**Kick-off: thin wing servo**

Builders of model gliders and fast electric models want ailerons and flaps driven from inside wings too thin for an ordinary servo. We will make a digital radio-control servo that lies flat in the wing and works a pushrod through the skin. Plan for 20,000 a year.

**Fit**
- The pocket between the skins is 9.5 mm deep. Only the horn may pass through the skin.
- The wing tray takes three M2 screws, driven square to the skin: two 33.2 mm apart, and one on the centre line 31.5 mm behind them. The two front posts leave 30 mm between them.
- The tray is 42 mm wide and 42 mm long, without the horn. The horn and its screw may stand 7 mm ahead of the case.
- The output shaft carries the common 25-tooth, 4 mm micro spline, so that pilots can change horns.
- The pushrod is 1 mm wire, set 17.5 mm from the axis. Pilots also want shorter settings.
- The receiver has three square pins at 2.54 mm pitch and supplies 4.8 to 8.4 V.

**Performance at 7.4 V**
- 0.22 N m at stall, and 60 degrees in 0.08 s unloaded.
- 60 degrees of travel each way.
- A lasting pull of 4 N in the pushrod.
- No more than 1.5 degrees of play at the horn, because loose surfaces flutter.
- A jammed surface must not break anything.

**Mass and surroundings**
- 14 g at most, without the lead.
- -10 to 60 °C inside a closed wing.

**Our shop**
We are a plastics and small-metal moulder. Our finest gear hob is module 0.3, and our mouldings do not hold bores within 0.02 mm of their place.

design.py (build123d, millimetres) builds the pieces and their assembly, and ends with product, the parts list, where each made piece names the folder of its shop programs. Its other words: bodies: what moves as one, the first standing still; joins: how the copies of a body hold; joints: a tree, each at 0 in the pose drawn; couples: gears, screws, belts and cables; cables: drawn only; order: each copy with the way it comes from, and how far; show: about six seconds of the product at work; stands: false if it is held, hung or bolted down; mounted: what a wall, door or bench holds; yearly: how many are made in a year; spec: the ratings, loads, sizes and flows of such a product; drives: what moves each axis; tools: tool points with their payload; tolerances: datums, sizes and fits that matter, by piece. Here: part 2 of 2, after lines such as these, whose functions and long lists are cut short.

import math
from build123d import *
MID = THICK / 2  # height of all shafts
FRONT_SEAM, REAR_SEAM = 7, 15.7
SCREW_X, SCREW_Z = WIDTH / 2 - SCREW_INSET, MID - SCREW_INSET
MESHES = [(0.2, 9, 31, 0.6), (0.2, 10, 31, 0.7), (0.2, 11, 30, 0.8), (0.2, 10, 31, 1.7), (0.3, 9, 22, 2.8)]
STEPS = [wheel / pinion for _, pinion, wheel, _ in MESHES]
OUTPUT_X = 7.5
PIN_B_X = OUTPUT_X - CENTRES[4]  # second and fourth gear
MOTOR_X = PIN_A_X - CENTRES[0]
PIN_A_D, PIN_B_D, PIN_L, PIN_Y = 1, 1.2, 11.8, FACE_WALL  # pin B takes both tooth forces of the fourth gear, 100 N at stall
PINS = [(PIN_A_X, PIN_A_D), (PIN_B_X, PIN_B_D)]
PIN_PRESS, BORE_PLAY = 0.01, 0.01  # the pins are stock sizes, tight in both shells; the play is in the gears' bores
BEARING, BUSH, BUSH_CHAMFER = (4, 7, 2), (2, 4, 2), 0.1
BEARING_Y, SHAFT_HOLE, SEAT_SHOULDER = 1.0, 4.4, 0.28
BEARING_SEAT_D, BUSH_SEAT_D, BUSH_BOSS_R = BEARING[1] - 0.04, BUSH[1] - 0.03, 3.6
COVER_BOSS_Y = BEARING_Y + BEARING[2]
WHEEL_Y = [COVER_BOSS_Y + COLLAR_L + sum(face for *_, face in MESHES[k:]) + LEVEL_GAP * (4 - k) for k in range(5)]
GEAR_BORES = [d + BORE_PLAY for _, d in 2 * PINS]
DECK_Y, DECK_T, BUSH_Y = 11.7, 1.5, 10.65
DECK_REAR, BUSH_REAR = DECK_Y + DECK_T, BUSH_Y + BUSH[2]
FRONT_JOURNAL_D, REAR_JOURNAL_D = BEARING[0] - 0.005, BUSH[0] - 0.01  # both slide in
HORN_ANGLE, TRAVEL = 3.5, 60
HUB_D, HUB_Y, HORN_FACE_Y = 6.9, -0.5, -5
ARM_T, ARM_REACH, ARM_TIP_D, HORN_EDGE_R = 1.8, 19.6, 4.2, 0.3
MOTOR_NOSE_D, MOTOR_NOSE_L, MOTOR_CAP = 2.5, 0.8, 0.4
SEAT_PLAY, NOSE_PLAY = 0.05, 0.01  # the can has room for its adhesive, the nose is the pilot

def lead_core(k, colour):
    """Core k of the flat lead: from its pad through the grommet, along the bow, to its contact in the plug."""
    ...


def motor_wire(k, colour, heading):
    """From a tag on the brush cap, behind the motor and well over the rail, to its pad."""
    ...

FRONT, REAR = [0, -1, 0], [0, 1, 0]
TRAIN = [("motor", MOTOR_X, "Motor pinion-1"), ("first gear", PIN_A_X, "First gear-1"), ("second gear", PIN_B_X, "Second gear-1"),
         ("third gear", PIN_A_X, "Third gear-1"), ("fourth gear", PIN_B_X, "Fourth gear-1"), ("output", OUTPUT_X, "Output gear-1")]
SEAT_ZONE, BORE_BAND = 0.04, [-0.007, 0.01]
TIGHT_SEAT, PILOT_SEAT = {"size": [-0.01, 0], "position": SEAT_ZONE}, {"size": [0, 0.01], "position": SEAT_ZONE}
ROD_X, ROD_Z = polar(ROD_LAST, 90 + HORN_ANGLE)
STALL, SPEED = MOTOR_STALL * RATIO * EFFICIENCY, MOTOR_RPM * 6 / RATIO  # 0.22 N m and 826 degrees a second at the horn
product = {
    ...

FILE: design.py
    "joints": [
        {"name": "output", "type": "hinge", "on": "case", "moves": "output", "at": [OUTPUT_X, COVER_BOSS_Y, MID], "axis": FRONT,
         "range": [-TRAVEL - HORN_ANGLE, TRAVEL - HORN_ANGLE]},  # as commanded; the stops lie 30 degrees further out
        *[{"name": name, "type": "hinge", "on": "case", "moves": name, "at": [x, y, MID], "axis": FRONT}
          for (name, x, _), y in zip(TRAIN, [DECK_REAR, *WHEEL_Y[:4]])],
    ],
    "couples": [{"follows": TRAIN[k][0], "drive": TRAIN[k + 1][0], "ratio": -STEPS[k], "between": [TRAIN[k][2], TRAIN[k + 1][2]]} for k in reversed(range(5))],
    "drives": [{"joint": "output", "by": ["Motor can-1", "Motor shaft-1"], "rated": round(STALL / 3, 3), "peak": round(STALL, 2), "speed": round(SPEED), "brake": False}],
    "tools": [{"on": "Horn-1", "at": [OUTPUT_X + ROD_X, HORN_FACE_Y + ARM_T / 2, MID + ROD_Z], "payload_kg": 0.4}],
    # Rails: VM, 4.8 to 8.4 V and up to 0.82 A, from the receiver by the red and brown cores; 3.3 V and 15 mA from the regulator U2.
    # Motor: the bridge Q1 to Q4 (4 A), by the red and blue wires. Potentiometer: 3.3 V, read by the controller U1, its legs soldered to the board.
    # Command pulse: the orange core, through R1 to U1. There is no brake and no stop button.
    # The upper switches only set the direction, with a pause of 0.1 ms at each reversal; U1 chops the lower ones directly, at 50 kHz. Like all such servos it is rated for intermittent duty.
    # A shunt below the bridge shows U1 the motor's current, which is held to 0.82 A.
    # U1's firmware, which closes the loop, sets that limit, caps the lasting duty, lowers the current at a stall and cuts the drive when the pulses end, is loaded at pad TP1 and is not part of this design
    "cables": [lead_core(0, "#6b3a2a"), lead_core(1, "#d81e1e"), lead_core(2, "#f08c00"), motor_wire(0, "red", -10), motor_wire(1, "blue", -30)],
    "order": [
        {"put": ["Gear cover-1"]},  # face down: the train is built in it
        {"put": ["Front bearing outer ring-1", "Front bearing inner ring-1"], "from": REAR, "travel": 8},  # pressed by its outer ring
        {"put": ["Gear pin A-1", "Gear pin B-1"], "from": REAR, "travel": 8},  # pressed to the floors of their seats
        *[{"put": [copy], "from": REAR, "travel": 14} for _, _, copy in TRAIN[:0:-1]],  # each with grease on its teeth, bore and ends; the stop lug at mid-travel
        {"group": "deck", "steps": [{"put": ["Middle case-1"]}, {"put": ["Rear bush-1"], "from": FRONT, "travel": 8}]},
        {"put": ["@deck"], "from": REAR, "travel": 12},  # the output's tail leads it onto the pins; then the train is tried for free running
        {"group": "motor", "steps": [{"put": ["Motor can-1", "Motor shaft-1"]}, {"put": ["Motor pinion-1"], "from": FRONT, "travel": 5}]},
        {"put": ["@motor"], "from": REAR, "travel": 14},  # turned until its pinion meshes, tags up
        {"put": ["Potentiometer body-1", "Potentiometer rotor-1"], "from": REAR, "travel": 10},
        {"put": ["Board-1"], "from": REAR, "travel": 16},  # to the floor of its slot; the potentiometer's legs and the motor's wires are soldered now
        {"put": ["Lead grommet-1"], "from": REAR, "travel": 20},  # it comes moulded on the lead, which is soldered now
        {"put": ["Rear case-1"], "from": REAR, "travel": 20},
        {"put": [f"Case screw-{k}" for k in range(1, 5)], "from": FRONT, "travel": 26},
        {"put": ["Label-1"], "from": [0, 0, 1], "travel": 5},
        {"put": ["Horn-1"], "from": FRONT, "travel": 6},
        {"put": ["Horn screw, thread lock-1"], "from": FRONT, "travel": 8},
        {"put": ["Plug housing-1", "Plug contact-1", "Plug contact-2", "Plug contact-3"], "from": [0, 0, 1], "travel": 10},
    ],
    "show": [
        {"move": {"output": TRAVEL - HORN_ANGLE}, "seconds": 1.2},
        {"move": {"output": -TRAVEL - HORN_ANGLE}, "seconds": 2},
        {"move": {"output": TRAVEL / 3}, "seconds": 1.2},
        {"move": {"output": -TRAVEL / 3}, "seconds": 0.8},
        {"move": {"output": 0}, "seconds": 0.8},
    ],
    "tolerances": {
        "Middle case": {"datums": [[-SCREW_X, FRONT_SEAM, 0], [PIN_B_X, DECK_Y + DECK_T / 2, PIN_B_D / 2]], "features": [
            *[{"at": [x, DECK_Y + DECK_T / 3, 0], "d": d - PIN_PRESS, **TIGHT_SEAT} for x, d in PINS],
            {"at": [OUTPUT_X, DECK_Y, 0], "d": BUSH_SEAT_D, **TIGHT_SEAT},
            {"at": [MOTOR_X, DECK_Y + DECK_T / 2, 0], "d": MOTOR_NOSE_D + NOSE_PLAY, **PILOT_SEAT}]},
        "Gear cover": {"datums": [[-SCREW_X, FRONT_SEAM, 0], [PIN_B_X, BEARING_Y + BEARING[2] / 2, PIN_B_D / 2]], "features": [
            *[{"at": [x, BEARING_Y + BEARING[2] / 2, 0], "d": d - PIN_PRESS, **TIGHT_SEAT} for x, d in PINS],
            {"at": [OUTPUT_X, BEARING_Y + BEARING[2] / 2, 0], "d": BEARING_SEAT_D, **TIGHT_SEAT}]},
        # Bores are gauged after hardening, and lapped if tight; each gear is rolled against a master and sorted into a set that keeps its backlash
        **{copy[:-2]: {"features": [{"at": [0, 0, MESHES[k][3]], "d": GEAR_BORES[k], "size": BORE_BAND}]} for k, (_, _, copy) in enumerate(TRAIN[1:5])},
        "Output gear": {"features": [{"at": [FRONT_JOURNAL_D / 2, 0, WHEEL_Y[4] - BEARING_Y - BEARING[2] / 2], "size": "h5"}]},
    },
    "stands": False,
    "mounted": ["Gear cover-1", "Rear case-1"],  # by the three lugs, with screws that belong to the wing
    "spec": {
        "grams": 11,  # an estimate
        "volts": 7.4, "watts": 6.1, "use": "vehicle", "celsius": [-10, 60],  # inside the wing of a model aircraft
        "loads": [{"joint": "output", "newton_metres": round(STALL, 2)}],
    },
}
